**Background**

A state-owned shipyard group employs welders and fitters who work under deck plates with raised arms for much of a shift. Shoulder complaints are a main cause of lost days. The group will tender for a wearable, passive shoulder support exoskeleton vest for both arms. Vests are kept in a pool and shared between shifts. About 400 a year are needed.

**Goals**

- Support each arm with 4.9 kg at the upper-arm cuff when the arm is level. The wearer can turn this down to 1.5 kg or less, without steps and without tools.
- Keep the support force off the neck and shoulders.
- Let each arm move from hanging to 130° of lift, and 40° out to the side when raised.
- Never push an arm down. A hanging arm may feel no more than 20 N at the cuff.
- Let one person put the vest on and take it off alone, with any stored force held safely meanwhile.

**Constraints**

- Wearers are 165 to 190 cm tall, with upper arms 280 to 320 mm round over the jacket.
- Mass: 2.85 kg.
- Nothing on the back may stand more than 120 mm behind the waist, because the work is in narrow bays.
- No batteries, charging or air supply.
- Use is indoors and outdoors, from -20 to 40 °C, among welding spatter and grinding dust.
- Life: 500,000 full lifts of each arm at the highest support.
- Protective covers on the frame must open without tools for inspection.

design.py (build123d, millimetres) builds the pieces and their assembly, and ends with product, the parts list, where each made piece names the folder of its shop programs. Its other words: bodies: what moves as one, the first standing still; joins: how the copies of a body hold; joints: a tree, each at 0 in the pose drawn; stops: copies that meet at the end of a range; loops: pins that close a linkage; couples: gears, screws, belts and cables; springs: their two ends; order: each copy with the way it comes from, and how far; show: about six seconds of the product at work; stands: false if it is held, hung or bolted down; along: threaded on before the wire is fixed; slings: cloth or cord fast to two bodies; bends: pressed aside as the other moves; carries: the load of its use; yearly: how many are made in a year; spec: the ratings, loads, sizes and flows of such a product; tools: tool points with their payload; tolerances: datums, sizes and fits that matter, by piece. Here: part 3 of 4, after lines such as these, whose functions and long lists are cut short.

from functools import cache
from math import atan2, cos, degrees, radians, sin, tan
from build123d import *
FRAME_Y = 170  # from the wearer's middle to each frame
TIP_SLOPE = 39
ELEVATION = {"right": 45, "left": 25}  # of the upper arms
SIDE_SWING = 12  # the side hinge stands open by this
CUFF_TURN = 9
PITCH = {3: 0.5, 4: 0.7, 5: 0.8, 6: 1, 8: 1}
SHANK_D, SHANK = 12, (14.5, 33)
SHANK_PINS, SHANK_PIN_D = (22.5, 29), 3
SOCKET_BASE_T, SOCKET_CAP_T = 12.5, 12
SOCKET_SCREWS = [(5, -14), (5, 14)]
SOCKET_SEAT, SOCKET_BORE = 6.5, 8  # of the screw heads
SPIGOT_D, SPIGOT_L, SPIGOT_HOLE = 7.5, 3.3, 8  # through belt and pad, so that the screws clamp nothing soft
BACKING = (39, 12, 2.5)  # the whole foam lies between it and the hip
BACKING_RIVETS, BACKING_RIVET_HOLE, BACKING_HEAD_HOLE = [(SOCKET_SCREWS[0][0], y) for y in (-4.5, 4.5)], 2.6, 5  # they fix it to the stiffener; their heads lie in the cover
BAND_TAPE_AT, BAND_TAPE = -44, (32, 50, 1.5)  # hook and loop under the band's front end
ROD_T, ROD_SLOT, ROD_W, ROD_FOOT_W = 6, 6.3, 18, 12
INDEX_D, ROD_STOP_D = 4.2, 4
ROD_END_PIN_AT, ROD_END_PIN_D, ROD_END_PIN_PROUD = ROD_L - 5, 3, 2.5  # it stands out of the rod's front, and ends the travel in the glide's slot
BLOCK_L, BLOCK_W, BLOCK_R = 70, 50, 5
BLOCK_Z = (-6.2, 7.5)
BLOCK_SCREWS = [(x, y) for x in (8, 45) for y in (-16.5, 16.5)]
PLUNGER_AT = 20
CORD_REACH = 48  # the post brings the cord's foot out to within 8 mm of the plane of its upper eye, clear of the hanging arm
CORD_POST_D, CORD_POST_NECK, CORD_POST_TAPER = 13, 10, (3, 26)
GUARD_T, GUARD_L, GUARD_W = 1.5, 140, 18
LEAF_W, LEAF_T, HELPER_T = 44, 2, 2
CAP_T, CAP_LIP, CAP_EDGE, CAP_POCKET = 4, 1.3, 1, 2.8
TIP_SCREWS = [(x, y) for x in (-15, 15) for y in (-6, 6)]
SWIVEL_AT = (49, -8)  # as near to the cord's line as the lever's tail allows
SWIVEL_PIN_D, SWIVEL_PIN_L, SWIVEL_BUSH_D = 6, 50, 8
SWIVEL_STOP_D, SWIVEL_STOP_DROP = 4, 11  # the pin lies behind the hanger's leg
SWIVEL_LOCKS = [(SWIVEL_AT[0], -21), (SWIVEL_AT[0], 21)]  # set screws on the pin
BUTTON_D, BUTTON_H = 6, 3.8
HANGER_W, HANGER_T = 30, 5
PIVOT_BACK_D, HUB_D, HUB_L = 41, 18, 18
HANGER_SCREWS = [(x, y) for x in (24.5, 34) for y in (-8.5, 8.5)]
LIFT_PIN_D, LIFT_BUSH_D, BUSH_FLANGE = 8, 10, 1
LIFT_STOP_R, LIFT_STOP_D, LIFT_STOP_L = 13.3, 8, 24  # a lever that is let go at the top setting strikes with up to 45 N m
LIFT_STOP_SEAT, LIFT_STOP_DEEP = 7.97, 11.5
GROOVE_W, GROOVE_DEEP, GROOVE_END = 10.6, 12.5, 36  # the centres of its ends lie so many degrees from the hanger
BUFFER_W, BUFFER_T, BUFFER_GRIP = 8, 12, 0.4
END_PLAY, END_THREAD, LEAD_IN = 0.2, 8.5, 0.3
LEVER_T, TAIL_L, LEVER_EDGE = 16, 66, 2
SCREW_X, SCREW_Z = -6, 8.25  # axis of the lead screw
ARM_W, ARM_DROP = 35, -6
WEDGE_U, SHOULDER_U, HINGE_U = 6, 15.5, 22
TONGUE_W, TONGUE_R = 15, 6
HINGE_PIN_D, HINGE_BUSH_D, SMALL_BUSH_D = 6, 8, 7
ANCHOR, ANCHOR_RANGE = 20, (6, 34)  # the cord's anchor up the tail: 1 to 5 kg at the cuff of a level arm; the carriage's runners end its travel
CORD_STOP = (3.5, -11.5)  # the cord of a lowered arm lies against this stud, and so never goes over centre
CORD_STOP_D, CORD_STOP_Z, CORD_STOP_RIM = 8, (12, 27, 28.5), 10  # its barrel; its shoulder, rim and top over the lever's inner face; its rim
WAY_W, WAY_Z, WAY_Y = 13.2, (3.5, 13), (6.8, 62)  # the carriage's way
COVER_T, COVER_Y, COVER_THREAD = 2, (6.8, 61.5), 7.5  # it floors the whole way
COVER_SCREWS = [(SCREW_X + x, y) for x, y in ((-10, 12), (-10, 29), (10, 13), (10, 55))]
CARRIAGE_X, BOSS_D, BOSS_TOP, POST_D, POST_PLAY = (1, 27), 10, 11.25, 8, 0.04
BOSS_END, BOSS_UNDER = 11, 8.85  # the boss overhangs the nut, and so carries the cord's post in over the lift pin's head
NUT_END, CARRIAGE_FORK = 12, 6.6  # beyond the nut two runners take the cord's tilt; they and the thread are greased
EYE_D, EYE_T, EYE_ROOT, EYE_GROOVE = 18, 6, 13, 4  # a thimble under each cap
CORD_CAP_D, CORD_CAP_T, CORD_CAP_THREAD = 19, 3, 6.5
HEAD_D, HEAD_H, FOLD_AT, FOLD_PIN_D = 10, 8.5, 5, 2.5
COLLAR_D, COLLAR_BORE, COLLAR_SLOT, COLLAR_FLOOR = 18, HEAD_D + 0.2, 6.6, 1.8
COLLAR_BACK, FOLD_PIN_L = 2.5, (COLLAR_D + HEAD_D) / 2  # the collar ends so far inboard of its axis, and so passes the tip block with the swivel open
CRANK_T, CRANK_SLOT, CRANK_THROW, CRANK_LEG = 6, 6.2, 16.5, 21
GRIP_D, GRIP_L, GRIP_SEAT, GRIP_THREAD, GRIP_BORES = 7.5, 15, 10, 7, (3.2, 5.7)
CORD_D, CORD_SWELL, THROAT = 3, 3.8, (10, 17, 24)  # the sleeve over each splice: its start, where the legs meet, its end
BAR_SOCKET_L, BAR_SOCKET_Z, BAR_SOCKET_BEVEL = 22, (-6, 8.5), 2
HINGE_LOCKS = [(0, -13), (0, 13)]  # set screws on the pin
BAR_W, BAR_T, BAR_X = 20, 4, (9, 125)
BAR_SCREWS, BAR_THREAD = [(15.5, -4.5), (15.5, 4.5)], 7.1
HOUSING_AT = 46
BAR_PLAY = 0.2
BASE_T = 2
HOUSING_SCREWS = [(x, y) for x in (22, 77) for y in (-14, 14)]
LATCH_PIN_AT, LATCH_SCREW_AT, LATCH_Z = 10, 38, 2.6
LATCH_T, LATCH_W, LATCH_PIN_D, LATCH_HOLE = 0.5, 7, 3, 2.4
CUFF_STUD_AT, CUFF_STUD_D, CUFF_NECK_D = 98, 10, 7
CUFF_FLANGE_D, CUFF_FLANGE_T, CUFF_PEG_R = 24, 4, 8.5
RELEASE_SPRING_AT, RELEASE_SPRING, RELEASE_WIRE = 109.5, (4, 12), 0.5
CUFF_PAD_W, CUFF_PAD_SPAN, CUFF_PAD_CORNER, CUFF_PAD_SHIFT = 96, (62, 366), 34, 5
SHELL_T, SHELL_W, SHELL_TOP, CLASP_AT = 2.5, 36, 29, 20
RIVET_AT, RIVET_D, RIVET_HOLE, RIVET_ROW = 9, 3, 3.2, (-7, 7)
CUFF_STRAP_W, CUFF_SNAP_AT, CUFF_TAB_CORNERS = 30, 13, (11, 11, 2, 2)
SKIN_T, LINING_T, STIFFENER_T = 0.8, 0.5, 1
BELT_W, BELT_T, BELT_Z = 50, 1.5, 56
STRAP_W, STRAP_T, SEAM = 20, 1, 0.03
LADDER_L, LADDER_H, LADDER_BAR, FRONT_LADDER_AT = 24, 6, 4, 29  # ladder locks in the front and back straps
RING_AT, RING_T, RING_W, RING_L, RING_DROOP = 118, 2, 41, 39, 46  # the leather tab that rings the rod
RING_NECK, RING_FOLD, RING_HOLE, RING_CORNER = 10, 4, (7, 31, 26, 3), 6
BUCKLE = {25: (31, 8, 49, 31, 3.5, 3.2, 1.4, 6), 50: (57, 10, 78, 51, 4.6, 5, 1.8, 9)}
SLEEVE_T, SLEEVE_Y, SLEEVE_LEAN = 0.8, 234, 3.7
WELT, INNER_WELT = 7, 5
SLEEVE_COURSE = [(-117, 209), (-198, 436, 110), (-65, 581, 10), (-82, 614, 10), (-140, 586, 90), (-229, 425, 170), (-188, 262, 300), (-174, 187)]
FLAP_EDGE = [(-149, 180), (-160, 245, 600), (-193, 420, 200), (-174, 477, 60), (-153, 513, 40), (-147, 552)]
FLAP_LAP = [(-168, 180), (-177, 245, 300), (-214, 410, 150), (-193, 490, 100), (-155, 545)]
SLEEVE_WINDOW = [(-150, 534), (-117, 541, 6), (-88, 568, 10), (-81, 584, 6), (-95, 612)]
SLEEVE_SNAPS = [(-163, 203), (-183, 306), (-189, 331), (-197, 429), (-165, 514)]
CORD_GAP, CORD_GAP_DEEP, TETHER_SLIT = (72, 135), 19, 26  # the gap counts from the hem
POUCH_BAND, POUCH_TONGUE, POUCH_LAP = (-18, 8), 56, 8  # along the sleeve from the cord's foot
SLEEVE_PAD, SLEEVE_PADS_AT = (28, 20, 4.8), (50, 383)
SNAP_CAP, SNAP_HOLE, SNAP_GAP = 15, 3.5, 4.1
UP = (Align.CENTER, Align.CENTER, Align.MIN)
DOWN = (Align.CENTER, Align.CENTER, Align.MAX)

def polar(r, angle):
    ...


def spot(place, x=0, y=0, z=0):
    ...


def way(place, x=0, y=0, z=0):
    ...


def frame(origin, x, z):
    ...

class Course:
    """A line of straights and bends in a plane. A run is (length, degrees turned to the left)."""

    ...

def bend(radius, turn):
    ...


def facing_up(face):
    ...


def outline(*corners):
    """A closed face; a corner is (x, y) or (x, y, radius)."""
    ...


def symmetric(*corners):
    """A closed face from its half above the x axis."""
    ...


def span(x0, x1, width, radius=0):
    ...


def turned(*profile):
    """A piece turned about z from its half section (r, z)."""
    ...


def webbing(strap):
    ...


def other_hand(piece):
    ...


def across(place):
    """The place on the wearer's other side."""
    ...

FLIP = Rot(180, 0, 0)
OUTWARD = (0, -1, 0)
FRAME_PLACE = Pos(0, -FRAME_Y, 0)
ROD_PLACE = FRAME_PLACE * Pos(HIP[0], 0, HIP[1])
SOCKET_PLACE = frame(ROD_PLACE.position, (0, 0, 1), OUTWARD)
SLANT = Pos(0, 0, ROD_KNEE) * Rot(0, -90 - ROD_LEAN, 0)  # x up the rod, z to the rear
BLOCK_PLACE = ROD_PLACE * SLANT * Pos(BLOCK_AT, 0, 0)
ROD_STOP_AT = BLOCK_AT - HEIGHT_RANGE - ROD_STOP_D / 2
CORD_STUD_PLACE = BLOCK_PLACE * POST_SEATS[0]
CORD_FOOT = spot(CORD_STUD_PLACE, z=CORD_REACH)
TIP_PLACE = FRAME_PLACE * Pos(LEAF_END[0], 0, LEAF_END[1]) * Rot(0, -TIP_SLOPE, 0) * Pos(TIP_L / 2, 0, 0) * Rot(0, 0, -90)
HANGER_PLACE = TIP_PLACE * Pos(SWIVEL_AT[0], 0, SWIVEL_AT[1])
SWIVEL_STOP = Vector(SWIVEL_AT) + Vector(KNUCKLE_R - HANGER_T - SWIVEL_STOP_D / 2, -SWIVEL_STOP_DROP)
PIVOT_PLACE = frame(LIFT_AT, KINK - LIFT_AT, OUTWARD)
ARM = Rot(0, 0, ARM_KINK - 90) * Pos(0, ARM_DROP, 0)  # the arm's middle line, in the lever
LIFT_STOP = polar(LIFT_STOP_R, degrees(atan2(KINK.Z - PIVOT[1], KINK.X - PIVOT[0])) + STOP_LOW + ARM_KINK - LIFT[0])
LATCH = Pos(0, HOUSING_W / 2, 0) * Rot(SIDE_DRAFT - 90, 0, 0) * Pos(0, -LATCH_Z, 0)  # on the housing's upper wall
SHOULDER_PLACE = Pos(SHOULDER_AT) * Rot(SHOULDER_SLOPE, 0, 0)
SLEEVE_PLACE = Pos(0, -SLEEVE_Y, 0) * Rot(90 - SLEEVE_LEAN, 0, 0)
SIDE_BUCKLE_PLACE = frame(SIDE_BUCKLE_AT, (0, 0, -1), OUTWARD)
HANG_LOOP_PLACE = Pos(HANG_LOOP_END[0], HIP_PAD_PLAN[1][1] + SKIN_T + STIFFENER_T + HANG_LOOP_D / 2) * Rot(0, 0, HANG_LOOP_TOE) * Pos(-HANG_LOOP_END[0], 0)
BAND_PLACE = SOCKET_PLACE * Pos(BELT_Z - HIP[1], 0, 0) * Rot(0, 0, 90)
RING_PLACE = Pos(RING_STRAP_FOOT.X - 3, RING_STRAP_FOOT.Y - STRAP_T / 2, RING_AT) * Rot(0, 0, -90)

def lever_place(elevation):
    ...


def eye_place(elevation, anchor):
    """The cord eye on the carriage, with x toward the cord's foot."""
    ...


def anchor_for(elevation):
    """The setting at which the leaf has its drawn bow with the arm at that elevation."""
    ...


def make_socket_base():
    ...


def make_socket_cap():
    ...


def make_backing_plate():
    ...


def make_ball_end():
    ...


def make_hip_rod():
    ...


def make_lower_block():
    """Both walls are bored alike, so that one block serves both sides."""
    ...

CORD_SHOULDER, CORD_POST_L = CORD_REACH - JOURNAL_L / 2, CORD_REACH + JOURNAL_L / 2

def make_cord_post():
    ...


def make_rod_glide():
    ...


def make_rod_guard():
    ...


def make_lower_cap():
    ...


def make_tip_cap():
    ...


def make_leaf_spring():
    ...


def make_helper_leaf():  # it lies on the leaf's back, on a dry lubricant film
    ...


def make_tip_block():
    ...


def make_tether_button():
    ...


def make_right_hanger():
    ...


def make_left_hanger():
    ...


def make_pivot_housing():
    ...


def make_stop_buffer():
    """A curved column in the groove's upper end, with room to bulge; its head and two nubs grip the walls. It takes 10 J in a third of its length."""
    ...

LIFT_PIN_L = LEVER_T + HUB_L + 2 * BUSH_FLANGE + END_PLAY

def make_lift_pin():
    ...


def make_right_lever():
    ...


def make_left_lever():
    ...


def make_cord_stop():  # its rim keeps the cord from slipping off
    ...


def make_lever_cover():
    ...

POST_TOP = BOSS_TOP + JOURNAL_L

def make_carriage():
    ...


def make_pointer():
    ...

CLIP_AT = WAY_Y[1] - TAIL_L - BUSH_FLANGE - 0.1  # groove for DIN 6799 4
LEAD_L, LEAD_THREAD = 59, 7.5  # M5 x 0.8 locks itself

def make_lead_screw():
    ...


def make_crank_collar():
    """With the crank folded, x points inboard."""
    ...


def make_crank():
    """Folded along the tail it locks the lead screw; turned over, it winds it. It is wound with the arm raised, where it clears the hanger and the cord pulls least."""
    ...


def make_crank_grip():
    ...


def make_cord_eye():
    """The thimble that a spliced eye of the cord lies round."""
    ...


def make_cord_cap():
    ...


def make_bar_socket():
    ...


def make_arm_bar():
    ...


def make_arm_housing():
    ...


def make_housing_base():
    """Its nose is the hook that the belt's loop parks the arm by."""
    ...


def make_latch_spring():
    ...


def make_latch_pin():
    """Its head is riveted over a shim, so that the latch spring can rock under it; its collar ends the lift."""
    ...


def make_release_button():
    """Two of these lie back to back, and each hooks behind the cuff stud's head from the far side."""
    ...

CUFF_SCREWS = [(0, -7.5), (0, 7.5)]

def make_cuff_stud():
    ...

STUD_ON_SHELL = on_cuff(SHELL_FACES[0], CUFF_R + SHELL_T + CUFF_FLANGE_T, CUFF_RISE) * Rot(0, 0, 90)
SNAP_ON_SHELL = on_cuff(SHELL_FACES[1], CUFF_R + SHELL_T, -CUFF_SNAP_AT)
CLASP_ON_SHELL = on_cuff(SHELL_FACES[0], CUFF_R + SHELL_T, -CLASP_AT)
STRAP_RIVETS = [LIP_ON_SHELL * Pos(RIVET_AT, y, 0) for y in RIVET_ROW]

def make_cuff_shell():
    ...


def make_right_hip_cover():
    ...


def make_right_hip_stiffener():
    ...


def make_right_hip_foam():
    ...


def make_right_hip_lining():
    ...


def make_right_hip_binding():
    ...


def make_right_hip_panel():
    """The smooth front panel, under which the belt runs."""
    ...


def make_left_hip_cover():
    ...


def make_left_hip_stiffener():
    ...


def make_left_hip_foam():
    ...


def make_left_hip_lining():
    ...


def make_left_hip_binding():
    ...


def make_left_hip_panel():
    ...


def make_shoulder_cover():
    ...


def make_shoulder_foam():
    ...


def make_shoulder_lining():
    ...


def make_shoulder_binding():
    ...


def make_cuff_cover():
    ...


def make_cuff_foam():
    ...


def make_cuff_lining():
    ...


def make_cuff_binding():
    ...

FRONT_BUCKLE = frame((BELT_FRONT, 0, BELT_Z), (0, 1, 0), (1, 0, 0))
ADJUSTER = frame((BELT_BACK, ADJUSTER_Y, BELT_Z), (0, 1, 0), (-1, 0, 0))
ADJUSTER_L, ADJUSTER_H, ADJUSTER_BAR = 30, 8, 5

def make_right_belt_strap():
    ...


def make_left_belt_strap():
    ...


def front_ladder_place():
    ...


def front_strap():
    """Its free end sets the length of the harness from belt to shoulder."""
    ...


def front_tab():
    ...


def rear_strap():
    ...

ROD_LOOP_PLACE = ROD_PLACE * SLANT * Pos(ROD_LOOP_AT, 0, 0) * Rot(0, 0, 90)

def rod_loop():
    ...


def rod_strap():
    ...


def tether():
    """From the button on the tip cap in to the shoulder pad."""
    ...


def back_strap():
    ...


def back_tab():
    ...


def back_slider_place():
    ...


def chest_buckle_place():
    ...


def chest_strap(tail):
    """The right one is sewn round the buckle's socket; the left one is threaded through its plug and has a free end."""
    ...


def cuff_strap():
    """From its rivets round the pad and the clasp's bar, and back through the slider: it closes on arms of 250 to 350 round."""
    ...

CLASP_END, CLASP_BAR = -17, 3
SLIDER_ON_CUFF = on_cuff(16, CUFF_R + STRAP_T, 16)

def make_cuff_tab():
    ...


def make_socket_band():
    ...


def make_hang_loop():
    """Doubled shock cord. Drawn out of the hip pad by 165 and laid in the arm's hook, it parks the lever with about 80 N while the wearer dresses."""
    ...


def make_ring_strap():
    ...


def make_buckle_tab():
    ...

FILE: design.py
def make_rod_loop():
    return webbing(rod_loop())


def make_back_strap():
    return webbing(back_strap())


def make_back_tab():
    return webbing(back_tab())


def make_right_front_tab():
    return webbing(front_tab())


def make_right_front_strap():
    return webbing(front_strap())


def make_right_rear_strap():
    return webbing(rear_strap())


def make_right_rod_strap():
    return webbing(rod_strap())


def make_right_chest_strap():
    return webbing(chest_strap(tail=False))


def make_right_tether():
    with BuildPart() as strap:
        add(tether().solid())
        with Locations(TIP_PLACE * Pos(0, 0, CAP_T)):
            Hole(BUTTON_D / 2, 4)
    return strap.part


def make_cuff_strap():
    with BuildPart() as strap:
        add(cuff_strap().solid())
        with Locations(*STRAP_RIVETS):
            Hole(RIVET_HOLE / 2, 3)
    return strap.part


def make_left_front_strap():
    return other_hand(make_right_front_strap())


def make_left_front_tab():
    return other_hand(make_right_front_tab())


def make_left_rear_strap():
    return other_hand(make_right_rear_strap())


def make_left_rod_strap():
    return other_hand(make_right_rod_strap())


def make_left_chest_strap():
    return other_hand(webbing(chest_strap(tail=True)))


def make_left_tether():
    return other_hand(make_right_tether())


RING = Course((RING_T / 2, RING_NECK), -90, [(RING_NECK, 0), bend(RING_FOLD, 90 - RING_DROOP), (RING_L, 0)])
RING_FLAP = Pos(Plane.XZ.from_local_coords(RING.at(RING.length - RING_L)[0])) * Rot(0, RING_DROOP, 0)


def ring_flap():
    with BuildSketch() as flap:
        add(span(0, RING_L, RING_W, RING_CORNER))
        add(span(*RING_HOLE), mode=Mode.SUBTRACT)
    return flap.sketch


def make_rod_ring():
    """Its neck is sewn to the ring strap; it droops over the hip pad's edge, and the rod passes through its hole."""
    with BuildPart() as tab:
        with BuildSketch(Plane.XZ):
            add(RING.between(0, RING.length - RING_L).strip(-RING_T / 2, RING_T / 2))
        extrude(amount=STRAP_W / 2, both=True)
        with BuildSketch(Plane(RING_FLAP)):
            add(ring_flap())
        extrude(amount=RING_T / 2, both=True)
    return tab.part


# ---------------------------------------------------------------- sleeve: x forward, y up, z outward from its outer panel

GUSSET = Course.through(SLEEVE_COURSE)
INNER_SEAM = Course.through([(x, y / cos(radians(SLEEVE_LEAN)), *radius) for x, y, *radius in SLEEVE_COURSE])
INNER_Y = FRAME_Y - BLOCK_W / 2 - SLEEVE_PAD[2] - SLEEVE_T + INNER_WELT
INNER_PLANE = Plane(Pos(0, 0, (INNER_Y - SLEEVE_Y) / cos(radians(SLEEVE_LEAN))) * Rot(SLEEVE_LEAN, 0, 0))  # of the gusset's inner edge
FLAP_Z = SNAP_GAP + SLEEVE_T
HOOD_AT = sum(length for length, _ in GUSSET.runs[:4]) + 10  # where the flap's binding takes over


def side_outline(course, seam):
    edges = list(course.edges(seam))
    return facing_up(Face(Wire([*edges, Edge.make_line(edges[-1] @ 1, edges[0] @ 0)])))


def at_cord_gap():
    """On the gusset's outer edge: x along it, y inward."""
    point, angle = GUSSET.at(sum(CORD_GAP) / 2)
    return Pos(point.X, point.Y, -WELT) * Rot(0, 0, angle)


def cord_gap(deep):
    half = (CORD_GAP[1] - CORD_GAP[0]) / 2
    return span(-half, half, 2 * deep, 6)


def make_right_sleeve_gusset():
    with BuildPart() as gusset:
        with BuildSketch(Plane.XY.offset(-WELT)):
            add(GUSSET.strip(0, SLEEVE_T))
        extrude(amount=-2 * BLOCK_W)
        split(bisect_by=INNER_PLANE)
        extrude(GUSSET.between(0, CORD_GAP[0]).strip(0, SLEEVE_T).moved(Pos(0, 0, -WELT)), amount=WELT - SLEEVE_T)  # a plain seam under the cord's gap
        with BuildSketch(Plane(at_cord_gap() * Rot(90, 0, 0))):
            add(cord_gap(WELT))
        extrude(amount=2, both=True, mode=Mode.SUBTRACT)
    return gusset.part


def make_right_sleeve_inner():
    slit = INNER_PLANE.to_local_coords(spot(SLEEVE_PLACE.inverse() * TIP_PLACE, z=LEAF_T / 2 + CAP_T + STRAP_T / 2))
    with BuildPart() as panel:
        with BuildSketch(INNER_PLANE.offset(-INNER_WELT)):
            add(side_outline(INNER_SEAM, INNER_WELT))
            with Locations((slit.X, slit.Y)):
                SlotCenterToCenter(TETHER_SLIT, 5, rotation=TIP_SLOPE, mode=Mode.SUBTRACT)
        extrude(amount=SLEEVE_T)
    return panel.part


def snapped_panel(level, *scraps, hem=None):
    with BuildPart() as panel:
        with BuildSketch(Plane.XY.offset(level)):
            add(side_outline(GUSSET, WELT))
            if hem:
                add(hem)
            for scrap in scraps:
                add(scrap, mode=Mode.SUBTRACT)
            with Locations(*SLEEVE_SNAPS):
                Circle(SNAP_HOLE / 2, mode=Mode.SUBTRACT)
            with Locations(tuple(spot(SLEEVE_PLACE.inverse() * CORD_STUD_PLACE, z=CORD_REACH / 2))[:2]):
                Circle(CORD_POST_D / 2 + 0.5, mode=Mode.SUBTRACT)
        extrude(amount=-SLEEVE_T)
    return panel.part


def make_right_sleeve_outer():
    return snapped_panel(0, outline(*FLAP_LAP, *SLEEVE_WINDOW, (-240, 612), (-240, 180)), Pos(0, 0, WELT) * at_cord_gap() * cord_gap(CORD_GAP_DEEP),
                         hem=GUSSET.between(0, CORD_GAP[0]).strip(0, WELT))


def make_right_sleeve_flap():
    return snapped_panel(FLAP_Z, outline(*FLAP_EDGE, (-180, 575), (-100, 640), (-40, 600), (-40, 180)))


POUCH_FOOT = spot(SLEEVE_PLACE.inverse() * CORD_STUD_PLACE, z=CORD_POST_L + CORD_CAP_T + 2.5)
POUCH_PLANE = Plane(origin=(POUCH_FOOT.X, POUCH_FOOT.Y, 0), x_dir=polar(1, GUSSET.angle - 90), z_dir=polar(-1, GUSSET.angle))  # x forward, y outward, z down the sleeve
POUCH_X = (-CORD_CAP_D / 2 - 4, POUCH_PLANE.to_local_coords(GUSSET.start).X)


def pouch_course():
    rear, front = POUCH_X
    return Course.through([(rear, FLAP_Z + 0.2), (rear, POUCH_FOOT.Z, 4), (front, POUCH_FOOT.Z, 4), (front, -POUCH_LAP)])


def pouch_tongue():
    rear, front = POUCH_X[0] + 5, POUCH_X[1] - 5
    return POUCH_PLANE * Pos(0, POUCH_FOOT.Z) * Rot(-90, 0, 0) * outline((rear, 0), (front, 0), (front - 6, POUCH_TONGUE, 3), (rear + 6, POUCH_TONGUE, 3))


def make_right_cord_pouch():
    """Covers the cord's foot and its lower splice."""
    with BuildPart() as pouch:
        with BuildSketch(POUCH_PLANE.offset(-POUCH_BAND[1])):
            add(pouch_course().strip(0, SLEEVE_T))
        extrude(amount=POUCH_BAND[1] - POUCH_BAND[0])
        extrude(pouch_tongue(), amount=SLEEVE_T)
    return pouch.part


def make_left_cord_pouch():
    return other_hand(make_right_cord_pouch())


def welt(course, plane, wide, rise):
    """Leather tape, sold by the metre, that binds the gusset's edge to a side panel."""
    start, angle = course.at(0)
    with BuildPart() as tape:
        with BuildSketch(Plane(plane.location * frame(start, polar(1, angle + 90), polar(1, angle)))):
            with Locations((wide, 0)):
                Ellipse(wide, abs(rise))
                Ellipse(wide - SLEEVE_T, abs(rise) - SLEEVE_T, mode=Mode.SUBTRACT)
            with Locations((wide / 2, rise / 2)):
                Rectangle(wide, abs(rise), mode=Mode.INTERSECT)
        sweep(path=plane * Wire(list(course.edges(0))))
    return tape.part


def make_right_inner_welt():
    return welt(INNER_SEAM, INNER_PLANE, INNER_WELT, -INNER_WELT)


def make_right_outer_welt():
    with BuildPart() as tape:
        add(welt(GUSSET.between(CORD_GAP[1], HOOD_AT), Plane.XY.offset(-WELT), WELT, WELT))
        add(welt(GUSSET.between(HOOD_AT, GUSSET.length), Plane.XY.offset(-WELT), WELT, WELT + FLAP_Z))
    return tape.part


def make_left_sleeve_gusset():
    return other_hand(make_right_sleeve_gusset())


def make_left_sleeve_inner():
    return other_hand(make_right_sleeve_inner())


def make_left_sleeve_outer():
    return other_hand(make_right_sleeve_outer())


def make_left_sleeve_flap():
    return other_hand(make_right_sleeve_flap())


def make_left_inner_welt():
    return other_hand(make_right_inner_welt())


def make_left_outer_welt():
    return other_hand(make_right_outer_welt())


# ---------------------------------------------------------------- springs and bought parts

def tube(outer, inner, length):
    with BuildPart() as piece:
        Cylinder(outer / 2, length, align=UP)
        if inner:
            Hole(inner / 2)
    return piece.part


def make_release_spring():
    return tube(RELEASE_SPRING[0], RELEASE_SPRING[0] - 2 * RELEASE_WIRE, RELEASE_SPRING[1])


def make_cord_splice():
    """The cord's eye round a thimble."""
    r, apart, (_, meet, end) = (EYE_ROOT + CORD_D) / 2 + 0.05, CORD_D / 2 + 0.05, THROAT
    leg = (r * cos(radians(30)) - apart - 3 * (1 - cos(radians(30)))) / sin(radians(30))
    stub = meet + 1 - (r + 3) * sin(radians(30)) - leg * cos(radians(30))
    path = Wire(list(Course((meet + 1, apart), 180, [(stub, 0), bend(3, -30), (leg, 0), bend(r, 240), (leg, 0), bend(3, -30), (stub, 0)]).edges(0)))
    with BuildPart() as eye:
        with BuildSketch(Plane(origin=path @ 0, z_dir=path % 0)):
            Circle(CORD_D / 2)
        sweep(path=path)
        add(flattened((meet, 2 * CORD_D + 1, CORD_D + 0.8), (end + 1, CORD_SWELL + 1, CORD_SWELL + 0.7)))
        with Locations((end, 0, 0)):
            Sphere(CORD_SWELL / 2 + 0.05, rotation=(0, 90, 0), mode=Mode.SUBTRACT)
    return eye.part


def flattened(*rows):
    """A flat round body along x through rows of (x, width, thickness)."""
    with BuildPart() as body:
        for x, wide, thick in rows:
            with BuildSketch(Plane.YZ.offset(x)):
                SlotOverall(wide, thick)
        loft(ruled=True)
    return body.part


def foot_place(eye):
    """The lower cord eye, with x toward the upper one."""
    return frame(CORD_FOOT, way(eye, x=-1), OUTWARD)


def cord_run(eye):
    return spot(eye, THROAT[2]) - spot(foot_place(eye), THROAT[2])


def make_cord():
    """Spliced to length, pre-stretched and proof-loaded to 1 kN."""
    length = cord_run(eye_place(ELEVATION["right"], ANCHOR)).length
    with BuildPart() as cord:
        Cylinder(CORD_D / 2, length, align=UP)
        with Locations((0, 0, 0), (0, 0, length)):
            Sphere(CORD_SWELL / 2)
    return cord.part

def make_cord_sleeve():
    start, meet, end = THROAT
    with BuildPart() as sleeve:
        add(flattened((start, 11.6, 5), (meet - 3, 9, 5.2), (end - 2, 7.5, 5.4)))
        add(make_cord_splice(), mode=Mode.SUBTRACT)
    return sleeve.part


def screw(head, d, length):
    """A screw with a "button", "countersunk", "cap" or "pan" head."""
    r = d / 2
    shank = [(0, -length), (0.2 * r, -length), (r, 0.8 * d - length)] if head == "pan" else [(0, -length), (0.8 * r, -length), (r, 0.1 * d - length)]
    crown, key = {"button": ([(r, 0), (1.9 * r, 0), (1.9 * r, 0.25 * r), (1.3 * r, 1.1 * r, 0.9 * r), (0, 1.1 * r)], 0.63 * d),
                  "countersunk": ([(r, -1.24 * r), (2.24 * r, 0), (0, 0)], 0.63 * d),
                  "cap": ([(r, 0), (0.75 * d + 0.5, 0), (0.75 * d + 0.5, d, 0.1 * d), (0, d)], 0.5 * d + 1),
                  "pan": ([(r, 0), (1.9 * r, 0), (1.9 * r, 1.66 * r, 0.8 * r), (0, 1.66 * r)], 0.6 * d)}[head]
    with BuildPart() as piece:
        add(turned(*shank, *crown))
        with BuildSketch(Plane.XY.offset(crown[-1][1])):
            RegularPolygon(key / 2, 6, major_radius=False)
        extrude(amount=-0.4 * d, mode=Mode.SUBTRACT)
    return piece.part


def set_screw(d, length):
    with BuildPart() as piece:
        add(turned((0, -length), (0.38 * d, -length), (d / 2, 0.12 * d - length), (d / 2, 0), (0, 0)))
        with BuildSketch():
            RegularPolygon(d / 4, 6, major_radius=False)
        extrude(amount=-min(0.39 * length, 0.6 * d), mode=Mode.SUBTRACT)
    return piece.part


def pin(d, length, bore=0):
    """A dowel, or with a bore a spring pin."""
    r, c = d / 2, d / 10
    return turned((bore / 2, 0), (r - c, 0), (r, c), (r, length - c), (r - c, length), (bore / 2, length))


def flanged_bush(bore, outer, length, flange):
    end = BUSH_FLANGE - length
    return turned((bore / 2, end), (outer / 2 - 0.3, end), (outer / 2, end + 0.5), (outer / 2, 0), (flange / 2, 0), (flange / 2, BUSH_FLANGE), (bore / 2, BUSH_FLANGE))


def make_e_clip():
    with BuildPart() as clip:
        with BuildSketch():
            Circle(4.5)
            Circle(2, mode=Mode.SUBTRACT)
            add(symmetric((0, 1.6), (5, 1.9)), mode=Mode.SUBTRACT)
        extrude(amount=0.7)
    return clip.part


def rivet(d, grip):
    """As set."""
    rim, high = 0.875 * d, 0.6 * d
    return turned((0, high), (rim, high, 0.95 * high), (rim, 0), (d / 2, 0), (d / 2, -grip), (rim, -grip), (rim, -grip - high, 0.95 * high), (0, -grip - high))


def make_backing_rivet():
    """Semi-tubular, as set."""
    end = -STIFFENER_T - BACKING[2]
    return turned((0, 0.8), (2.25, 0.8, 0.7), (2.25, 0), (1.25, 0), (1.25, end), (1.9, end), (1.9, end - 0.6, 0.4), (0.9, end - 0.6, 0.4), (0.9, end + 0.3), (0, end + 0.5))


PLUNGER_THREAD, PLUNGER_TRAVEL, PLUNGER_HEX = 15, 4, 5


def make_plunger_body():
    with BuildPart() as body:
        Cylinder(8 / 2, PLUNGER_THREAD, align=DOWN)
        with BuildSketch():
            RegularPolygon(10 / 2, 6, major_radius=False)
        extrude(amount=PLUNGER_HEX)
        Hole(2.03)
    return body.part


def make_plunger_knob():
    tip, low = -PLUNGER_THREAD - PLUNGER_TRAVEL, PLUNGER_HEX + 0.3
    return turned((0, tip), (1.7, tip), (2, tip + 0.3), (2, low), (5.6, low), (5.6, low + 6, 5), (9, low + 10, 2), (9, low + 12.5, 2), (4, low + 17, 7), (0, low + 17))


def press_stud_cap(grip):
    return turned((0, 2), (SNAP_CAP / 2, 2, 1.7), (SNAP_CAP / 2, 0), (1.65, 0), (1.65, -grip - 0.4), (1.95, -grip - 0.4), (1.95, -grip - 0.75), (0, -grip - 0.75))


def make_press_stud_socket():
    return turned((1.68, 0), (6.4, 0, 0.7), (6.4, -1.75, 0.7), (3.9, -1.75), (3.9, -3.5, 0.4), (3.08, -3.5), (3.08, -0.4), (1.68, -0.4))


STUD_HEAD = [(6.25, 0), (6.25, 0.6), (2.65, 0.6), (2.65, 1.6), (3, 2), (3, 3.1, 0.7)]


def make_press_stud_stud():
    return turned((1.68, 0), *STUD_HEAD, (1.68, 3.1))


def press_stud_post(grip):
    return turned((1.3, -0.6), (5.5, -0.6, 0.35), (5.5, 0), (1.65, 0), (1.65, grip + 3.1), (1.3, grip + 3.1))


def make_sleeve_pad():
    """Its end is caught in the sleeve's inner seam."""
    long, wide, thick = SLEEVE_PAD
    with BuildPart() as pad:
        with BuildSketch(Plane.XZ):
            add(outline((0, 0, INNER_WELT - SLEEVE_T), (long, 0), (long, thick), (0, thick)))
        extrude(amount=wide / 2, both=True)
    return pad.part


def make_band_tape():
    with BuildPart() as tape:
        Box(*BAND_TAPE, align=UP)
    return tape.part


def buckle_socket(strap):
    wide, high, _, long, slot, bar, wall, mouth = BUCKLE[strap]
    deep = long - 1.6 * bar - slot
    with BuildPart() as socket:
        with BuildSketch():
            add(span(-long, 0, wide, 0.1 * wide))
            with Locations(*[(-mouth - 0.45 * (deep - mouth), side * 0.62 * wide) for side in (-1, 1)]):  # bays for the fingers
                Ellipse(0.42 * (deep - mouth), 0.27 * wide, mode=Mode.SUBTRACT)
        extrude(amount=high)
        with BuildSketch(Plane.XZ):
            add(outline((0, 0), (0, high), (-0.7 * deep, high), (-long, 0.72 * high), (-long, 0.28 * high), (-0.7 * deep, 0)))
        extrude(amount=wide, both=True, mode=Mode.INTERSECT)
        with Locations((-deep / 2, 0, high / 2)):
            Box(deep, 0.84 * wide, high - 2 * wall, mode=Mode.SUBTRACT)
        with Locations((-mouth - 0.43 * (deep - mouth), 0, high / 2)):
            Box(0.86 * (deep - mouth), wide + 1, high - 2 * wall, mode=Mode.SUBTRACT)
        with Locations((bar + slot / 2 - long, 0)):
            Box(slot, strap + 1, 3 * high, mode=Mode.SUBTRACT)
    return socket.part


def buckle_plug(strap):
    wide, high, long, socket, slot, bar, wall, mouth = BUCKLE[strap]
    tip, base, arm, thick = socket - 1.6 * bar - slot - 1, long - socket, 0.42 * wide - 0.2, 0.09 * wide
    prong = [(1, arm - thick), (1, arm), (-mouth - 0.2, arm), (-mouth - 0.2, wide / 2), (-(mouth + tip) / 2, 0.47 * wide),
             (-tip, 0.24 * wide), (-tip, 0.17 * wide), (-(mouth + tip) / 2, arm - thick)]
    with BuildPart() as plug:
        with BuildSketch(Plane.XY.offset(wall + 0.2)):
            for side in (-1, 1):
                add(outline(*[(x, side * y) for x, y in prong]))
            add(span(1 - 0.84 * tip, 1, 0.12 * wide))
        extrude(amount=high - 2 * wall - 0.4)
        with BuildSketch(Plane.XZ):
            add(outline((0.1, 0), (0.1, high), (0.2 * base, high), (base, 0.7 * high), (base, 0.3 * high), (0.2 * base, 0)))
        extrude(amount=wide / 2, both=True)
        with Locations(*[(base - bar - slot / 2 - k * (bar + slot), 0) for k in (0, 1)]):
            Box(slot, strap + 1, 3 * high, mode=Mode.SUBTRACT)
    return plug.part


def ladder_lock(strap, long=LADDER_L, high=LADDER_H, bar=LADDER_BAR, slot=5):
    with BuildPart() as lock:
        with BuildSketch(Plane.XY.offset(0.25 * high)):
            RectangleRounded(long, strap + 2 * bar - 1, 3)
            with Locations(*[(side * (long / 2 - bar - slot / 2), 0) for side in (-1, 1)]):
                Rectangle(slot, strap + 1, mode=Mode.SUBTRACT)
        extrude(amount=0.5 * high)
    return lock.part


def make_belt_adjuster():
    return ladder_lock(BELT_W, ADJUSTER_L, ADJUSTER_H, ADJUSTER_BAR, 7)


def strap_slider(strap):
    with BuildPart() as slider:
        with BuildSketch(Plane.XY.offset(-1.5)):
            RectangleRounded(16, strap + 7, 2.5)
            with Locations((-3.5, 0), (3.5, 0)):
                Rectangle(4, strap + 1, mode=Mode.SUBTRACT)
        extrude(amount=5)
        with Locations((0, 0, -STRAP_T / 2)):
            Box(16, strap + 1, 2 * STRAP_T + SEAM, align=UP, mode=Mode.SUBTRACT)
    return slider.part


def make_clasp_base():
    with BuildPart() as base:
        extrude(span(-10, 10, CUFF_STRAP_W, 6), amount=1.5)
        Cylinder(6.5, 5, align=UP)
        with Locations((0, 0, 5)):
            CounterBoreHole(RIVET_HOLE / 2, 4.3, 5 - STRAP_T)
    return base.part


def make_clasp_top():
    with BuildPart() as top:
        with BuildSketch(Plane.XY.offset(1.5)):
            add(symmetric((CLASP_END, CUFF_STRAP_W / 2 + 3, 2), (13, CUFF_STRAP_W / 2 + 3, 1)))
            with Locations((13, -10.5), (13, 10.5)):  # bays for the fingers
                Circle(5.5, mode=Mode.SUBTRACT)
            add(span(CLASP_END + CLASP_BAR, CLASP_END + 2 * CLASP_BAR, CUFF_STRAP_W + 1), mode=Mode.SUBTRACT)
        extrude(amount=4.5)
        with Locations((CLASP_END, 0, 0.75 * LADDER_H)):
            Box(4 * CLASP_BAR, CUFF_STRAP_W + 1, 5, align=UP, mode=Mode.SUBTRACT)
        Hole(6.55)
    return top.part


# ---------------------------------------------------------------- where everything goes

def side_places(elevation):
    """The places of the right side's copies by piece, with its arm at that elevation."""
    anchor = anchor_for(elevation)
    lever, eye = lever_place(elevation), eye_place(elevation, anchor)
    carriage = lever * Pos(SCREW_X, anchor, SCREW_Z) * Rot(0, 0, 90)
    lead = lever * frame((SCREW_X, TAIL_L + BUSH_FLANGE, SCREW_Z), (-1, 0, 0), (0, 1, 0))
    crank = lead * Pos(0, 0, FOLD_AT)
    grip = crank * Pos(CRANK_THROW, 0, -CRANK_LEG) * FLIP
    eyes = [eye, foot_place(eye)]
    cord_caps = [carriage * Pos(0, 0, POST_TOP), CORD_STUD_PLACE * Pos(0, 0, CORD_POST_L)]
    hinge = lever * ARM * Pos(HINGE_U, 0, TONGUE_R)
    arm = hinge * Rot(0, -SIDE_SWING, 0)
    bar = arm * Pos(0, 0, BAR_SOCKET_Z[0])
    housing = bar * Pos(HOUSING_AT, 0, -BAR_PLAY)
    release = housing * Pos(0, 0, BAR_T / 2 + BAR_PLAY)
    stud = housing * Pos(CUFF_STUD_AT, 0, -BASE_T) * Rot(0, 0, -CUFF_TURN)
    cuff = stud * STUD_ON_SHELL.inverse()
    pad = cuff * Pos(0, -CUFF_PAD_SHIFT, 0)
    tab = cuff * SNAP_ON_SHELL * Rot(0, 0, 90)
    plunger = BLOCK_PLACE * Pos(PLUNGER_AT, -BLOCK_W / 2, 0) * Rot(90, 0, 0)
    lower_cap, tip_cap = BLOCK_PLACE * Pos(0, 0, BLOCK_Z[1] + LEAF_T), TIP_PLACE * Pos(0, 0, LEAF_T / 2)
    snaps = [SLEEVE_PLACE * Pos(x, y, 0) for x, y in SLEEVE_SNAPS]
    lining = SLEEVE_PLACE * INNER_PLANE.offset(SLEEVE_T - INNER_WELT).location
    on = lambda place, points, z=0, turn=Location(): [place * Pos(x, y, z) * turn for x, y in points]
    along_y = lambda place, length: place * Rot(90, 0, 0) * Pos(0, 0, -length / 2)
    ends = lambda place, length: [place * Rot(side * 90, 0, 0) * Pos(0, 0, length / 2) for side in (-1, 1)]
    places = {
        "Socket base": SOCKET_PLACE * FLIP, "Socket cap": SOCKET_PLACE, "Socket band": BAND_PLACE, "Band tape": BAND_PLACE * Pos(BAND_TAPE_AT, 0, -SOCKET_BASE_T),
        "Socket screw": on(SOCKET_PLACE, SOCKET_SCREWS, SOCKET_SEAT),
        "Backing plate": SOCKET_PLACE * Pos(0, 0, -SOCKET_BASE_T - SPIGOT_L) * FLIP, "Backing rivet": on(SOCKET_PLACE, BACKING_RIVETS, STIFFENER_T - SOCKET_BASE_T - SPIGOT_L),
        "Ball end": ROD_PLACE, "Hip rod": ROD_PLACE,
        "Shank pin": [along_y(ROD_PLACE * Pos(0, 0, z) * Rot(0, 0, 90), SHANK_D) for z in SHANK_PINS],
        "Rod stop pin": along_y(ROD_PLACE * SLANT * Pos(ROD_STOP_AT, -2, 0), 22),
        "Rod end pin": ROD_PLACE * SLANT * Pos(ROD_END_PIN_AT, 0, -ROD_T / 2 - ROD_END_PIN_PROUD),
        "Lower block": BLOCK_PLACE, "Lower cap": lower_cap, "Rod glide": BLOCK_PLACE * Pos(0, 0, BLOCK_Z[0]),
        "Rod guard": BLOCK_PLACE * Pos(0, 0, BLOCK_Z[0] - GUARD_T), "Guard screw": on(BLOCK_PLACE, BLOCK_SCREWS, BLOCK_Z[0] - GUARD_T, FLIP),
        "Clamp screw": on(lower_cap, BLOCK_SCREWS, CAP_T) + on(tip_cap, TIP_SCREWS, CAP_T),
        "Index plunger body": plunger, "Index plunger knob": plunger, "Leaf spring": FRAME_PLACE, "Helper leaf": FRAME_PLACE,
        "Tip block": TIP_PLACE, "Tip cap": tip_cap, "Tether button": tip_cap * Pos(0, 0, CAP_T), "Button screw": tip_cap * Pos(0, 0, CAP_T + BUTTON_H),
        "Swivel pin": along_y(HANGER_PLACE, SWIVEL_PIN_L), "Swivel bush": ends(HANGER_PLACE, HANGER_W),
        "Swivel stop pin": along_y(TIP_PLACE * Pos(SWIVEL_STOP.X, 0, SWIVEL_STOP.Y), SWIVEL_PIN_L),
        "Swivel set screw": on(TIP_PLACE, SWIVEL_LOCKS, SWIVEL_AT[1] + SWIVEL_PIN_D / 2 + 4),
        "hanger": HANGER_PLACE, "Pivot housing": PIVOT_PLACE, "Hanger screw": on(PIVOT_PLACE, HANGER_SCREWS),
        "Lift bush": [PIVOT_PLACE, PIVOT_PLACE * Pos(0, 0, -HUB_L) * FLIP],
        "Stop buffer": PIVOT_PLACE * Pos(0, 0, BUFFER_T / 2 - GROOVE_DEEP) * Rot(-90, 0, 0),
        "Lift pin": lever * Pos(0, 0, LEVER_T), "Lift washer": lever * Pos(0, 0, LEVER_T - LIFT_PIN_L) * FLIP,
        "Lift screw, thread lock": lever * Pos(0, 0, LEVER_T - LIFT_PIN_L - 1) * FLIP,
        "Lift stop pin": lever * Pos(LIFT_STOP) * Pos(0, 0, LIFT_STOP_DEEP - LIFT_STOP_L),
        "lever": lever, "Lever cover": lever * Pos(0, 0, WAY_Z[0] - COVER_T / 2) * Rot(-90, 0, 0),
        "Cover screw": on(lever, COVER_SCREWS, WAY_Z[0] - COVER_T, FLIP),
        "Carriage": carriage, "Pointer": carriage * Pos(0, 0, (BOSS_UNDER + BOSS_TOP) / 2) * Rot(-90, 0, 0),
        "Lead screw": lead, "Screw clip": lead * Pos(0, 0, CLIP_AT - 0.7) * Rot(0, 0, 90),
        "Screw bush": lead * Pos(0, 0, -BUSH_FLANGE), "Crank collar": lead * Rot(0, 0, -90), "Crank": crank,
        "Crank pin": along_y(crank * Pos(0, (COLLAR_D - FOLD_PIN_L) / 2, 0), FOLD_PIN_L),
        "Crank grip": grip, "Grip screw": grip * Pos(0, 0, GRIP_SEAT),
        "Cord eye": eyes, "Eye bush": [place * turn * Pos(0, 0, EYE_T / 2) for place in eyes for turn in (FLIP, Location())],
        "Cord cap": cord_caps, "Cord cap screw, thread lock": [place * Pos(0, 0, CORD_CAP_T) for place in cord_caps],
        "Cord": frame(spot(eyes[1], THROAT[2]), way(eye, y=1), cord_run(eye)), "Cord splice": eyes, "Cord sleeve": eyes,
        "Cord post": CORD_STUD_PLACE, "Cord stop": lever * Pos(*CORD_STOP, CORD_STOP_Z[0]),
        "Side hinge bush": ends(hinge, TONGUE_W), "Side hinge pin": along_y(arm, ARM_W), "Hinge set screw": on(arm, HINGE_LOCKS, -HINGE_PIN_D / 2 - 3, FLIP),
        "Bar socket": arm, "Arm bar": bar, "Bar screw": on(bar, BAR_SCREWS, 0, FLIP),
        "Arm housing": housing, "Housing base": housing * Pos(0, 0, -BASE_T / 2) * Rot(-90, 0, 0), "Housing screw": on(housing, HOUSING_SCREWS, -BASE_T, FLIP),
        "Latch spring": housing * LATCH, "Latch pin": housing * LATCH * Pos(LATCH_PIN_AT, 0, 0),
        "Latch screw": housing * LATCH * Pos(LATCH_SCREW_AT, 0, LATCH_T),
        "Release button": [release, release * FLIP], "Release spring": along_y(release * Pos(RELEASE_SPRING_AT, 0, 0), RELEASE_SPRING[1]),
        "Cuff stud": stud, "Cuff stop pin": stud * Pos(-CUFF_PEG_R, 0, -CUFF_FLANGE_T + 0.7),
        "Cuff screw": on(stud, CUFF_SCREWS, -CUFF_FLANGE_T - SHELL_T, FLIP), "Cuff shell": cuff, "Cuff strap": cuff, "Cuff tab": tab,
        "Cuff cover": pad, "Cuff foam": pad, "Cuff lining": pad, "Cuff binding": pad,
        "Clasp base": cuff * CLASP_ON_SHELL, "Clasp top": cuff * CLASP_ON_SHELL, "Cuff slider": cuff * SLIDER_ON_CUFF,
        "Cuff rivet": [cuff * place * Pos(0, 0, STRAP_T) for place in (CLASP_ON_SHELL, *STRAP_RIVETS)],
        "Cuff snap cap": tab * Pos(0, 0, SNAP_GAP + SKIN_T), "Cuff snap socket": tab * Pos(0, 0, SNAP_GAP),
        "Cuff snap stud": tab, "Cuff snap post": tab * Pos(0, 0, -SHELL_T),
        "Press stud cap": [p * Pos(0, 0, SNAP_GAP + SLEEVE_T) for p in snaps], "Press stud socket": [p * Pos(0, 0, SNAP_GAP) for p in snaps],
        "Press stud stud": snaps, "Press stud post": [p * Pos(0, 0, -SLEEVE_T) for p in snaps],
        "Sleeve pad": [lining * Pos(point) * Rot(0, 0, angle + 90) for point, angle in (INNER_SEAM.at(s, SLEEVE_T) for s in SLEEVE_PADS_AT)],
        "sleeve": SLEEVE_PLACE, "Shoulder cover": SHOULDER_PLACE, "Shoulder foam": SHOULDER_PLACE,
        "Shoulder lining": SHOULDER_PLACE, "Shoulder binding": SHOULDER_PLACE,
        "Side buckle socket": SIDE_BUCKLE_PLACE, "Side buckle plug": SIDE_BUCKLE_PLACE, "Buckle tab": SIDE_BUCKLE_PLACE,
        "Ring strap": SIDE_BUCKLE_PLACE, "Rod ring": RING_PLACE, "Rod loop": ROD_LOOP_PLACE, "Front adjuster": front_ladder_place(),
        "Hang loop": HANG_LOOP_PLACE,
    }
    return {name: place if isinstance(place, list) else [place] for name, place in places.items()}


PLACES = {"right": side_places(ELEVATION["right"]),
          "left": {name: [across(p) for p in places] for name, places in side_places(ELEVATION["left"]).items()}}


def both(name, piece):
    """The copies of a piece: the right side's, then the left side's."""
    return [place * piece for side in PLACES.values() for place in side[name]]


def centred(place, strap):
    return place * Pos(BUCKLE[strap][3] - BUCKLE[strap][2] / 2, 0, 0)


if __name__ == "__main__":
    right, left = ({name: places[0] for name, places in side.items()} for side in PLACES.values())
    assembly = Compound(children=[
        Location() * make_right_hip_stiffener(),  # Right hip stiffener-1
        Location() * make_left_hip_stiffener(),  # Left hip stiffener-1
        Location() * make_right_hip_cover(),  # Right hip cover-1
        Location() * make_left_hip_cover(),  # Left hip cover-1
        Location() * make_right_hip_foam(),  # Right hip foam-1
        Location() * make_left_hip_foam(),  # Left hip foam-1
        Location() * make_right_hip_lining(),  # Right hip lining-1
        Location() * make_left_hip_lining(),  # Left hip lining-1
        Location() * make_right_hip_binding(),  # Right hip binding-1
        Location() * make_left_hip_binding(),  # Left hip binding-1
        Location() * make_right_hip_panel(),  # Right hip panel-1
        Location() * make_left_hip_panel(),  # Left hip panel-1
        Location() * make_right_belt_strap(),  # Right belt strap-1
        Location() * make_left_belt_strap(),  # Left belt strap-1
        centred(FRONT_BUCKLE, BELT_W) * buckle_socket(BELT_W),  # Belt buckle socket-1
        centred(FRONT_BUCKLE, BELT_W) * buckle_plug(BELT_W),  # Belt buckle plug-1
        ADJUSTER * make_belt_adjuster(),  # Belt adjuster-1
        *both("Backing plate", make_backing_plate()),  # Backing plate
        *both("Backing rivet", make_backing_rivet()),  # Backing rivet
        *both("Socket base", make_socket_base()),  # Socket base
        *both("Socket cap", make_socket_cap()),  # Socket cap
        *both("Socket screw", screw("cap", 4, 25)),  # Socket screw
        *both("Socket band", make_socket_band()),  # Socket band
        *both("Band tape", make_band_tape()),  # Band tape
        *both("Hang loop", make_hang_loop()),  # Hang loop
        *both("Ball end", make_ball_end()),  # Ball end
        *both("Hip rod", make_hip_rod()),  # Hip rod
        *both("Shank pin", pin(SHANK_PIN_D, SHANK_D, 1.8)),  # Shank pin
        *both("Rod stop pin", pin(ROD_STOP_D, 22, 2.4)),  # Rod stop pin
        *both("Rod end pin", pin(ROD_END_PIN_D, 8, 1.8)),  # Rod end pin
        *both("Lower block", make_lower_block()),  # Lower block
        *both("Rod glide", make_rod_glide()),  # Rod glide
        *both("Rod guard", make_rod_guard()),  # Rod guard
        *both("Guard screw", screw("button", 4, 8)),  # Guard screw
        *both("Index plunger body", make_plunger_body()),  # Index plunger body
        *both("Index plunger knob", make_plunger_knob()),  # Index plunger knob
        *both("Leaf spring", make_leaf_spring()),  # Leaf spring
        *both("Helper leaf", make_helper_leaf()),  # Helper leaf

        *both("Lower cap", make_lower_cap()),  # Lower cap
        *both("Tip block", make_tip_block()),  # Tip block
        *both("Tip cap", make_tip_cap()),  # Tip cap
        *both("Clamp screw", screw("countersunk", 4, 12)),  # Clamp screw
        *both("Tether button", make_tether_button()),  # Tether button
        *both("Button screw", screw("countersunk", 3, 8)),  # Button screw
        *both("Swivel pin", pin(SWIVEL_PIN_D, SWIVEL_PIN_L)),  # Swivel pin
        *both("Swivel stop pin", pin(SWIVEL_STOP_D, SWIVEL_PIN_L, 2.4)),  # Swivel stop pin
        *both("Swivel set screw", set_screw(3, 4)),  # Swivel set screw
        *both("Swivel bush", flanged_bush(SWIVEL_PIN_D, SWIVEL_BUSH_D, 8, 12)),  # Swivel bush
        right["hanger"] * make_right_hanger(),  # Right hanger-1
        left["hanger"] * make_left_hanger(),  # Left hanger-1
        *both("Pivot housing", make_pivot_housing()),  # Pivot housing
        *both("Hanger screw", screw("countersunk", 3, 10)),  # Hanger screw
        *both("Lift bush", flanged_bush(LIFT_PIN_D, LIFT_BUSH_D, 9.5, 15)),  # Lift bush
        *both("Stop buffer", make_stop_buffer()),  # Stop buffer
        right["lever"] * make_right_lever(),  # Right lever-1
        left["lever"] * make_left_lever(),  # Left lever-1
        *both("Lift pin", make_lift_pin()),  # Lift pin
        *both("Lift washer", tube(12, 4.3, 1)),  # Lift washer
        *both("Lift screw, thread lock", screw("button", 4, 8)),  # Lift screw, thread lock
        *both("Lift stop pin", pin(LIFT_STOP_D, LIFT_STOP_L)),  # Lift stop pin
        *both("Lever cover", make_lever_cover()),  # Lever cover
        *both("Cover screw", screw("button", 3, 8)),  # Cover screw
        *both("Carriage", make_carriage()),  # Carriage
        *both("Pointer", make_pointer()),  # Pointer
        *both("Lead screw", make_lead_screw()),  # Lead screw
        *both("Screw bush", flanged_bush(5, SMALL_BUSH_D, 5, 11)),  # Screw bush
        *both("Screw clip", make_e_clip()),  # Screw clip
        *both("Crank", make_crank()),  # Crank
        *both("Crank collar", make_crank_collar()),  # Crank collar
        *both("Crank pin", pin(FOLD_PIN_D, FOLD_PIN_L, 1.5)),  # Crank pin
        *both("Crank grip", make_crank_grip()),  # Crank grip
        *both("Grip screw", screw("cap", 3, 16)),  # Grip screw
        *both("Cord eye", make_cord_eye()),  # Cord eye
        *both("Eye bush", flanged_bush(POST_D, LIFT_BUSH_D, 4, 15)),  # Eye bush
        *both("Cord cap", make_cord_cap()),  # Cord cap
        *both("Cord cap screw, thread lock", screw("countersunk", 4, 8)),  # Cord cap screw, thread lock
        *both("Cord", make_cord()),  # Cord
        *both("Cord splice", make_cord_splice()),  # Cord splice
        *both("Cord sleeve", make_cord_sleeve()),  # Cord sleeve
        *both("Cord post", make_cord_post()),  # Cord post
        *both("Cord stop", make_cord_stop()),  # Cord stop
        *both("Side hinge bush", flanged_bush(HINGE_PIN_D, HINGE_BUSH_D, 8, 12)),  # Side hinge bush
        *both("Side hinge pin", pin(HINGE_PIN_D, ARM_W)),  # Side hinge pin
        *both("Hinge set screw", set_screw(3, 3)),  # Hinge set screw
        *both("Bar socket", make_bar_socket()),  # Bar socket
        *both("Arm bar", make_arm_bar()),  # Arm bar
        *both("Bar screw", screw("button", 4, 10)),  # Bar screw
        *both("Arm housing", make_arm_housing()),  # Arm housing
        *both("Housing base", make_housing_base()),  # Housing base
        *both("Housing screw", screw("pan", 2.9, 9.5)),  # Housing screw
        *both("Latch spring", make_latch_spring()),  # Latch spring
        *both("Latch pin", make_latch_pin()),  # Latch pin
        *both("Latch screw", screw("pan", 2.2, 6.5)),  # Latch screw
        *both("Release button", make_release_button()),  # Release button
        *both("Release spring", make_release_spring()),  # Release spring
        *both("Cuff stud", make_cuff_stud()),  # Cuff stud
        *both("Cuff stop pin", pin(3, 5, 1.8)),  # Cuff stop pin
        *both("Cuff screw", screw("button", 3, 6)),  # Cuff screw
        *both("Cuff shell", make_cuff_shell()),  # Cuff shell
        *both("Cuff cover", make_cuff_cover()),  # Cuff cover
        *both("Cuff foam", make_cuff_foam()),  # Cuff foam
        *both("Cuff lining", make_cuff_lining()),  # Cuff lining
        *both("Cuff binding", make_cuff_binding()),  # Cuff binding
        *both("Cuff tab", make_cuff_tab()),  # Cuff tab
        *both("Cuff strap", make_cuff_strap()),  # Cuff strap
        *both("Cuff slider", strap_slider(CUFF_STRAP_W)),  # Cuff slider
        *both("Clasp base", make_clasp_base()),  # Clasp base
        *both("Clasp top", make_clasp_top()),  # Clasp top
        *both("Cuff rivet", rivet(RIVET_D, SHELL_T + STRAP_T)),  # Cuff rivet
        *both("Cuff snap cap", press_stud_cap(SKIN_T)),  # Cuff snap cap
        *both("Cuff snap socket", make_press_stud_socket()),  # Cuff snap socket
        *both("Cuff snap stud", make_press_stud_stud()),  # Cuff snap stud
        *both("Cuff snap post", press_stud_post(SHELL_T)),  # Cuff snap post
        right["sleeve"] * make_right_sleeve_inner(),  # Right sleeve inner-1
        left["sleeve"] * make_left_sleeve_inner(),  # Left sleeve inner-1
        right["sleeve"] * make_right_sleeve_outer(),  # Right sleeve outer-1
        left["sleeve"] * make_left_sleeve_outer(),  # Left sleeve outer-1
        right["sleeve"] * make_right_sleeve_flap(),  # Right sleeve flap-1
        left["sleeve"] * make_left_sleeve_flap(),  # Left sleeve flap-1
        right["sleeve"] * make_right_sleeve_gusset(),  # Right sleeve gusset-1
        left["sleeve"] * make_left_sleeve_gusset(),  # Left sleeve gusset-1
        right["sleeve"] * make_right_inner_welt(),  # Right inner welt-1
        left["sleeve"] * make_left_inner_welt(),  # Left inner welt-1
        right["sleeve"] * make_right_outer_welt(),  # Right outer welt-1
        left["sleeve"] * make_left_outer_welt(),  # Left outer welt-1
        right["sleeve"] * make_right_cord_pouch(),  # Right cord pouch-1
        left["sleeve"] * make_left_cord_pouch(),  # Left cord pouch-1
        *both("Sleeve pad", make_sleeve_pad()),  # Sleeve pad
        *both("Press stud cap", press_stud_cap(SLEEVE_T)),  # Press stud cap
        *both("Press stud socket", make_press_stud_socket()),  # Press stud socket
        *both("Press stud stud", make_press_stud_stud()),  # Press stud stud
        *both("Press stud post", press_stud_post(SLEEVE_T)),  # Press stud post
        *both("Shoulder cover", make_shoulder_cover()),  # Shoulder cover
        *both("Shoulder foam", make_shoulder_foam()),  # Shoulder foam
        *both("Shoulder lining", make_shoulder_lining()),  # Shoulder lining
        *both("Shoulder binding", make_shoulder_binding()),  # Shoulder binding
        Location() * make_back_strap(),  # Back strap-1
        Location() * make_back_tab(),  # Back tab-1
        back_slider_place() * ladder_lock(25),  # Back slider-1
        Location() * make_right_chest_strap(),  # Right chest strap-1
        Location() * make_left_chest_strap(),  # Left chest strap-1
        centred(chest_buckle_place(), 25) * buckle_socket(25),  # Chest buckle socket-1
        centred(chest_buckle_place(), 25) * buckle_plug(25),  # Chest buckle plug-1
        Location() * make_right_front_strap(),  # Right front strap-1
        Location() * make_left_front_strap(),  # Left front strap-1
        Location() * make_right_front_tab(),  # Right front tab-1
        Location() * make_left_front_tab(),  # Left front tab-1
        *both("Front adjuster", ladder_lock(STRAP_W)),  # Front adjuster
        Location() * make_right_rear_strap(),  # Right rear strap-1
        Location() * make_left_rear_strap(),  # Left rear strap-1
        Location() * make_right_rod_strap(),  # Right rod strap-1
        Location() * make_left_rod_strap(),  # Left rod strap-1
        Location() * make_right_tether(),  # Right tether-1
        Location() * make_left_tether(),  # Left tether-1
        *both("Buckle tab", make_buckle_tab()),  # Buckle tab
        *both("Side buckle socket", buckle_socket(25)),  # Side buckle socket
        *both("Side buckle plug", buckle_plug(25)),  # Side buckle plug
        *both("Ring strap", make_ring_strap()),  # Ring strap
        *both("Rod ring", make_rod_ring()),  # Rod ring
        *both("Rod loop", make_rod_loop()),  # Rod loop
    ])


# ---------------------------------------------------------------- the product

def made(material, finish, *names, **more):
    names = [f"{hand} {n}" for n in names if n.islower() for hand in ("Right", "Left")] + [n for n in names if not n.islower()]
    return {n: {"folder": n.lower().replace(" ", "_"), "material": material, "finish": finish, **more} for n in names}


def bought(what, *names, **more):
    return {n: {"bought": what, **more} for n in names}


def thread(male, d, start, end):
    return [{"male": male, "d": d, "pitch": PITCH[d], "from": list(start), "to": list(end)}]


ALUMINIUM, BLACK, BRIGHT, BLUE = "aluminium 6061-T6", "black anodised", "stainless steel", "#0f74d0 plastic"
LEATHER, WEBBING = "#232427 leather", "#17171a fabric"
BUSH = {"material": "filled pa6 with solid lubricant", "finish": "dark grey plastic"}
LINED_BUSH = {"material": "bronze lined with ptfe", "finish": "bronze"}
NOTION = {"material": "pom", "finish": "black plastic"}
SNAP = {"material": "brass", "finish": "nickel", "grams": 0.65}
SPRING_PIN = {"material": "stainless spring steel 301", "finish": BRIGHT}
PIECES = {
    **made(ALUMINIUM, BLACK, "Lower block", "Tip block", "Pivot housing", "lever", "Crank", "Cuff shell", "Cord cap", "Cord eye", "Tether button"),
    **made(ALUMINIUM, "dark grey anodised", "Bar socket"),
    **made("aluminium 7075-T6", BLACK, "Tip cap", threads=thread(False, 3, (0, 0, CAP_T), (0, 0, 0))),
    **made("aluminium 7075-T6", BLACK, "Cord post", "Lower cap"),
    **made(ALUMINIUM, "aluminium", "Hip rod", "Ball end"),
    **made("stainless steel 304", BRIGHT, "Backing plate"),
    **made("aluminium 5052-H32", BLACK, "Rod guard", "Lever cover", "Housing base"),
    **made("stainless spring steel 301", BRIGHT, "Leaf spring", "Helper leaf"),
    **made("stainless spring steel 301", "blackened steel", "Latch spring"),
    **made("stainless spring steel 301", BRIGHT, "Release spring"),
    **made("stainless steel 304", BRIGHT, "Latch pin", set=True),
    **made("stainless steel 420", BRIGHT, "Lift pin"),  # tempered bar, as sold
    **made("aluminium 7075-T6", "aluminium", "hanger", "Arm bar", "Cuff stud"),
    **made("stainless steel 303", BRIGHT, "Lead screw", threads=thread(True, 5, (0, 0, -LEAD_THREAD), (0, 0, -LEAD_L))),
    **made("phosphor bronze", "nickel", "Carriage",
           threads=thread(False, 5, (CARRIAGE_X[0], 0, 0), (NUT_END, 0, 0)) + thread(False, 4, (0, 0, POST_TOP), (0, 0, POST_TOP - END_THREAD))),
    **made("acetal (POM)", "black plastic", "Socket base", "Socket cap", "Rod glide", "Crank collar"),
    **made("acetal (POM)", BLUE, "Crank grip"),
    **made("PA6-GF30", BLUE, "Release button"),
    **made("acrylic", BLUE, "Pointer"),
    **made("PA6-GF30", "#3c3e45 plastic", "Arm housing"),
    **made("PP", "black plastic", "hip stiffener", flexible=True),
    **made("TPU", "black rubber", "Stop buffer"),  # 95 Shore A
    **made("leather", LEATHER, "hip cover", "hip panel", "sleeve gusset", "sleeve inner", "sleeve outer", "sleeve flap", "cord pouch", "Shoulder cover", "Cuff cover", "Cuff tab", "Rod ring"),
    **made("foam", "black foam", "hip foam", "Shoulder foam", "Cuff foam"),
    **made("fabric", WEBBING, "hip lining", "Shoulder lining", "Cuff lining", "belt strap", "Socket band", "Back strap", "Back tab", "chest strap",
           "front strap", "front tab", "rear strap", "rod strap", "tether", "Buckle tab", "Ring strap", "Rod loop", "Cuff strap"),  # all webbing is aramid, cut cold
    **made("aluminium 7075-T6", BLACK, "Cord stop"),
    **bought("leather edge binding over foam, half round, by the metre", "Right hip binding", "Left hip binding", material="leather", finish=LEATHER, grams=14),
    **bought("leather edge binding over foam, narrow, by the metre", "Shoulder binding", "Cuff binding", material="leather", finish=LEATHER, grams=9),
    **{f"{hand} {tape} welt": {"bought": "leather seam tape, by the metre", "material": "leather", "finish": LEATHER, "grams": grams}
       for tape, grams in (("inner", 5), ("outer", 7)) for hand in ("Right", "Left")},
    **bought("aramid cord 3 mm in a braided UHMWPE chafe cover, with two spliced eyes, breaks at 4 kN", "Cord", "Cord splice",
             material="aramid cord", finish="#e4e4e0 fabric", grams=1, flexible=True),
    **bought("shock cord 4 mm, stretches 120 %, by the metre", "Hang loop", material="elastic fabric cord", finish=WEBBING, grams=4.5, flexible=True),
    **bought("heat-shrink sleeve 12/4, thick wall", "Cord sleeve", material="rubber EPDM", finish="black rubber", grams=0.3),
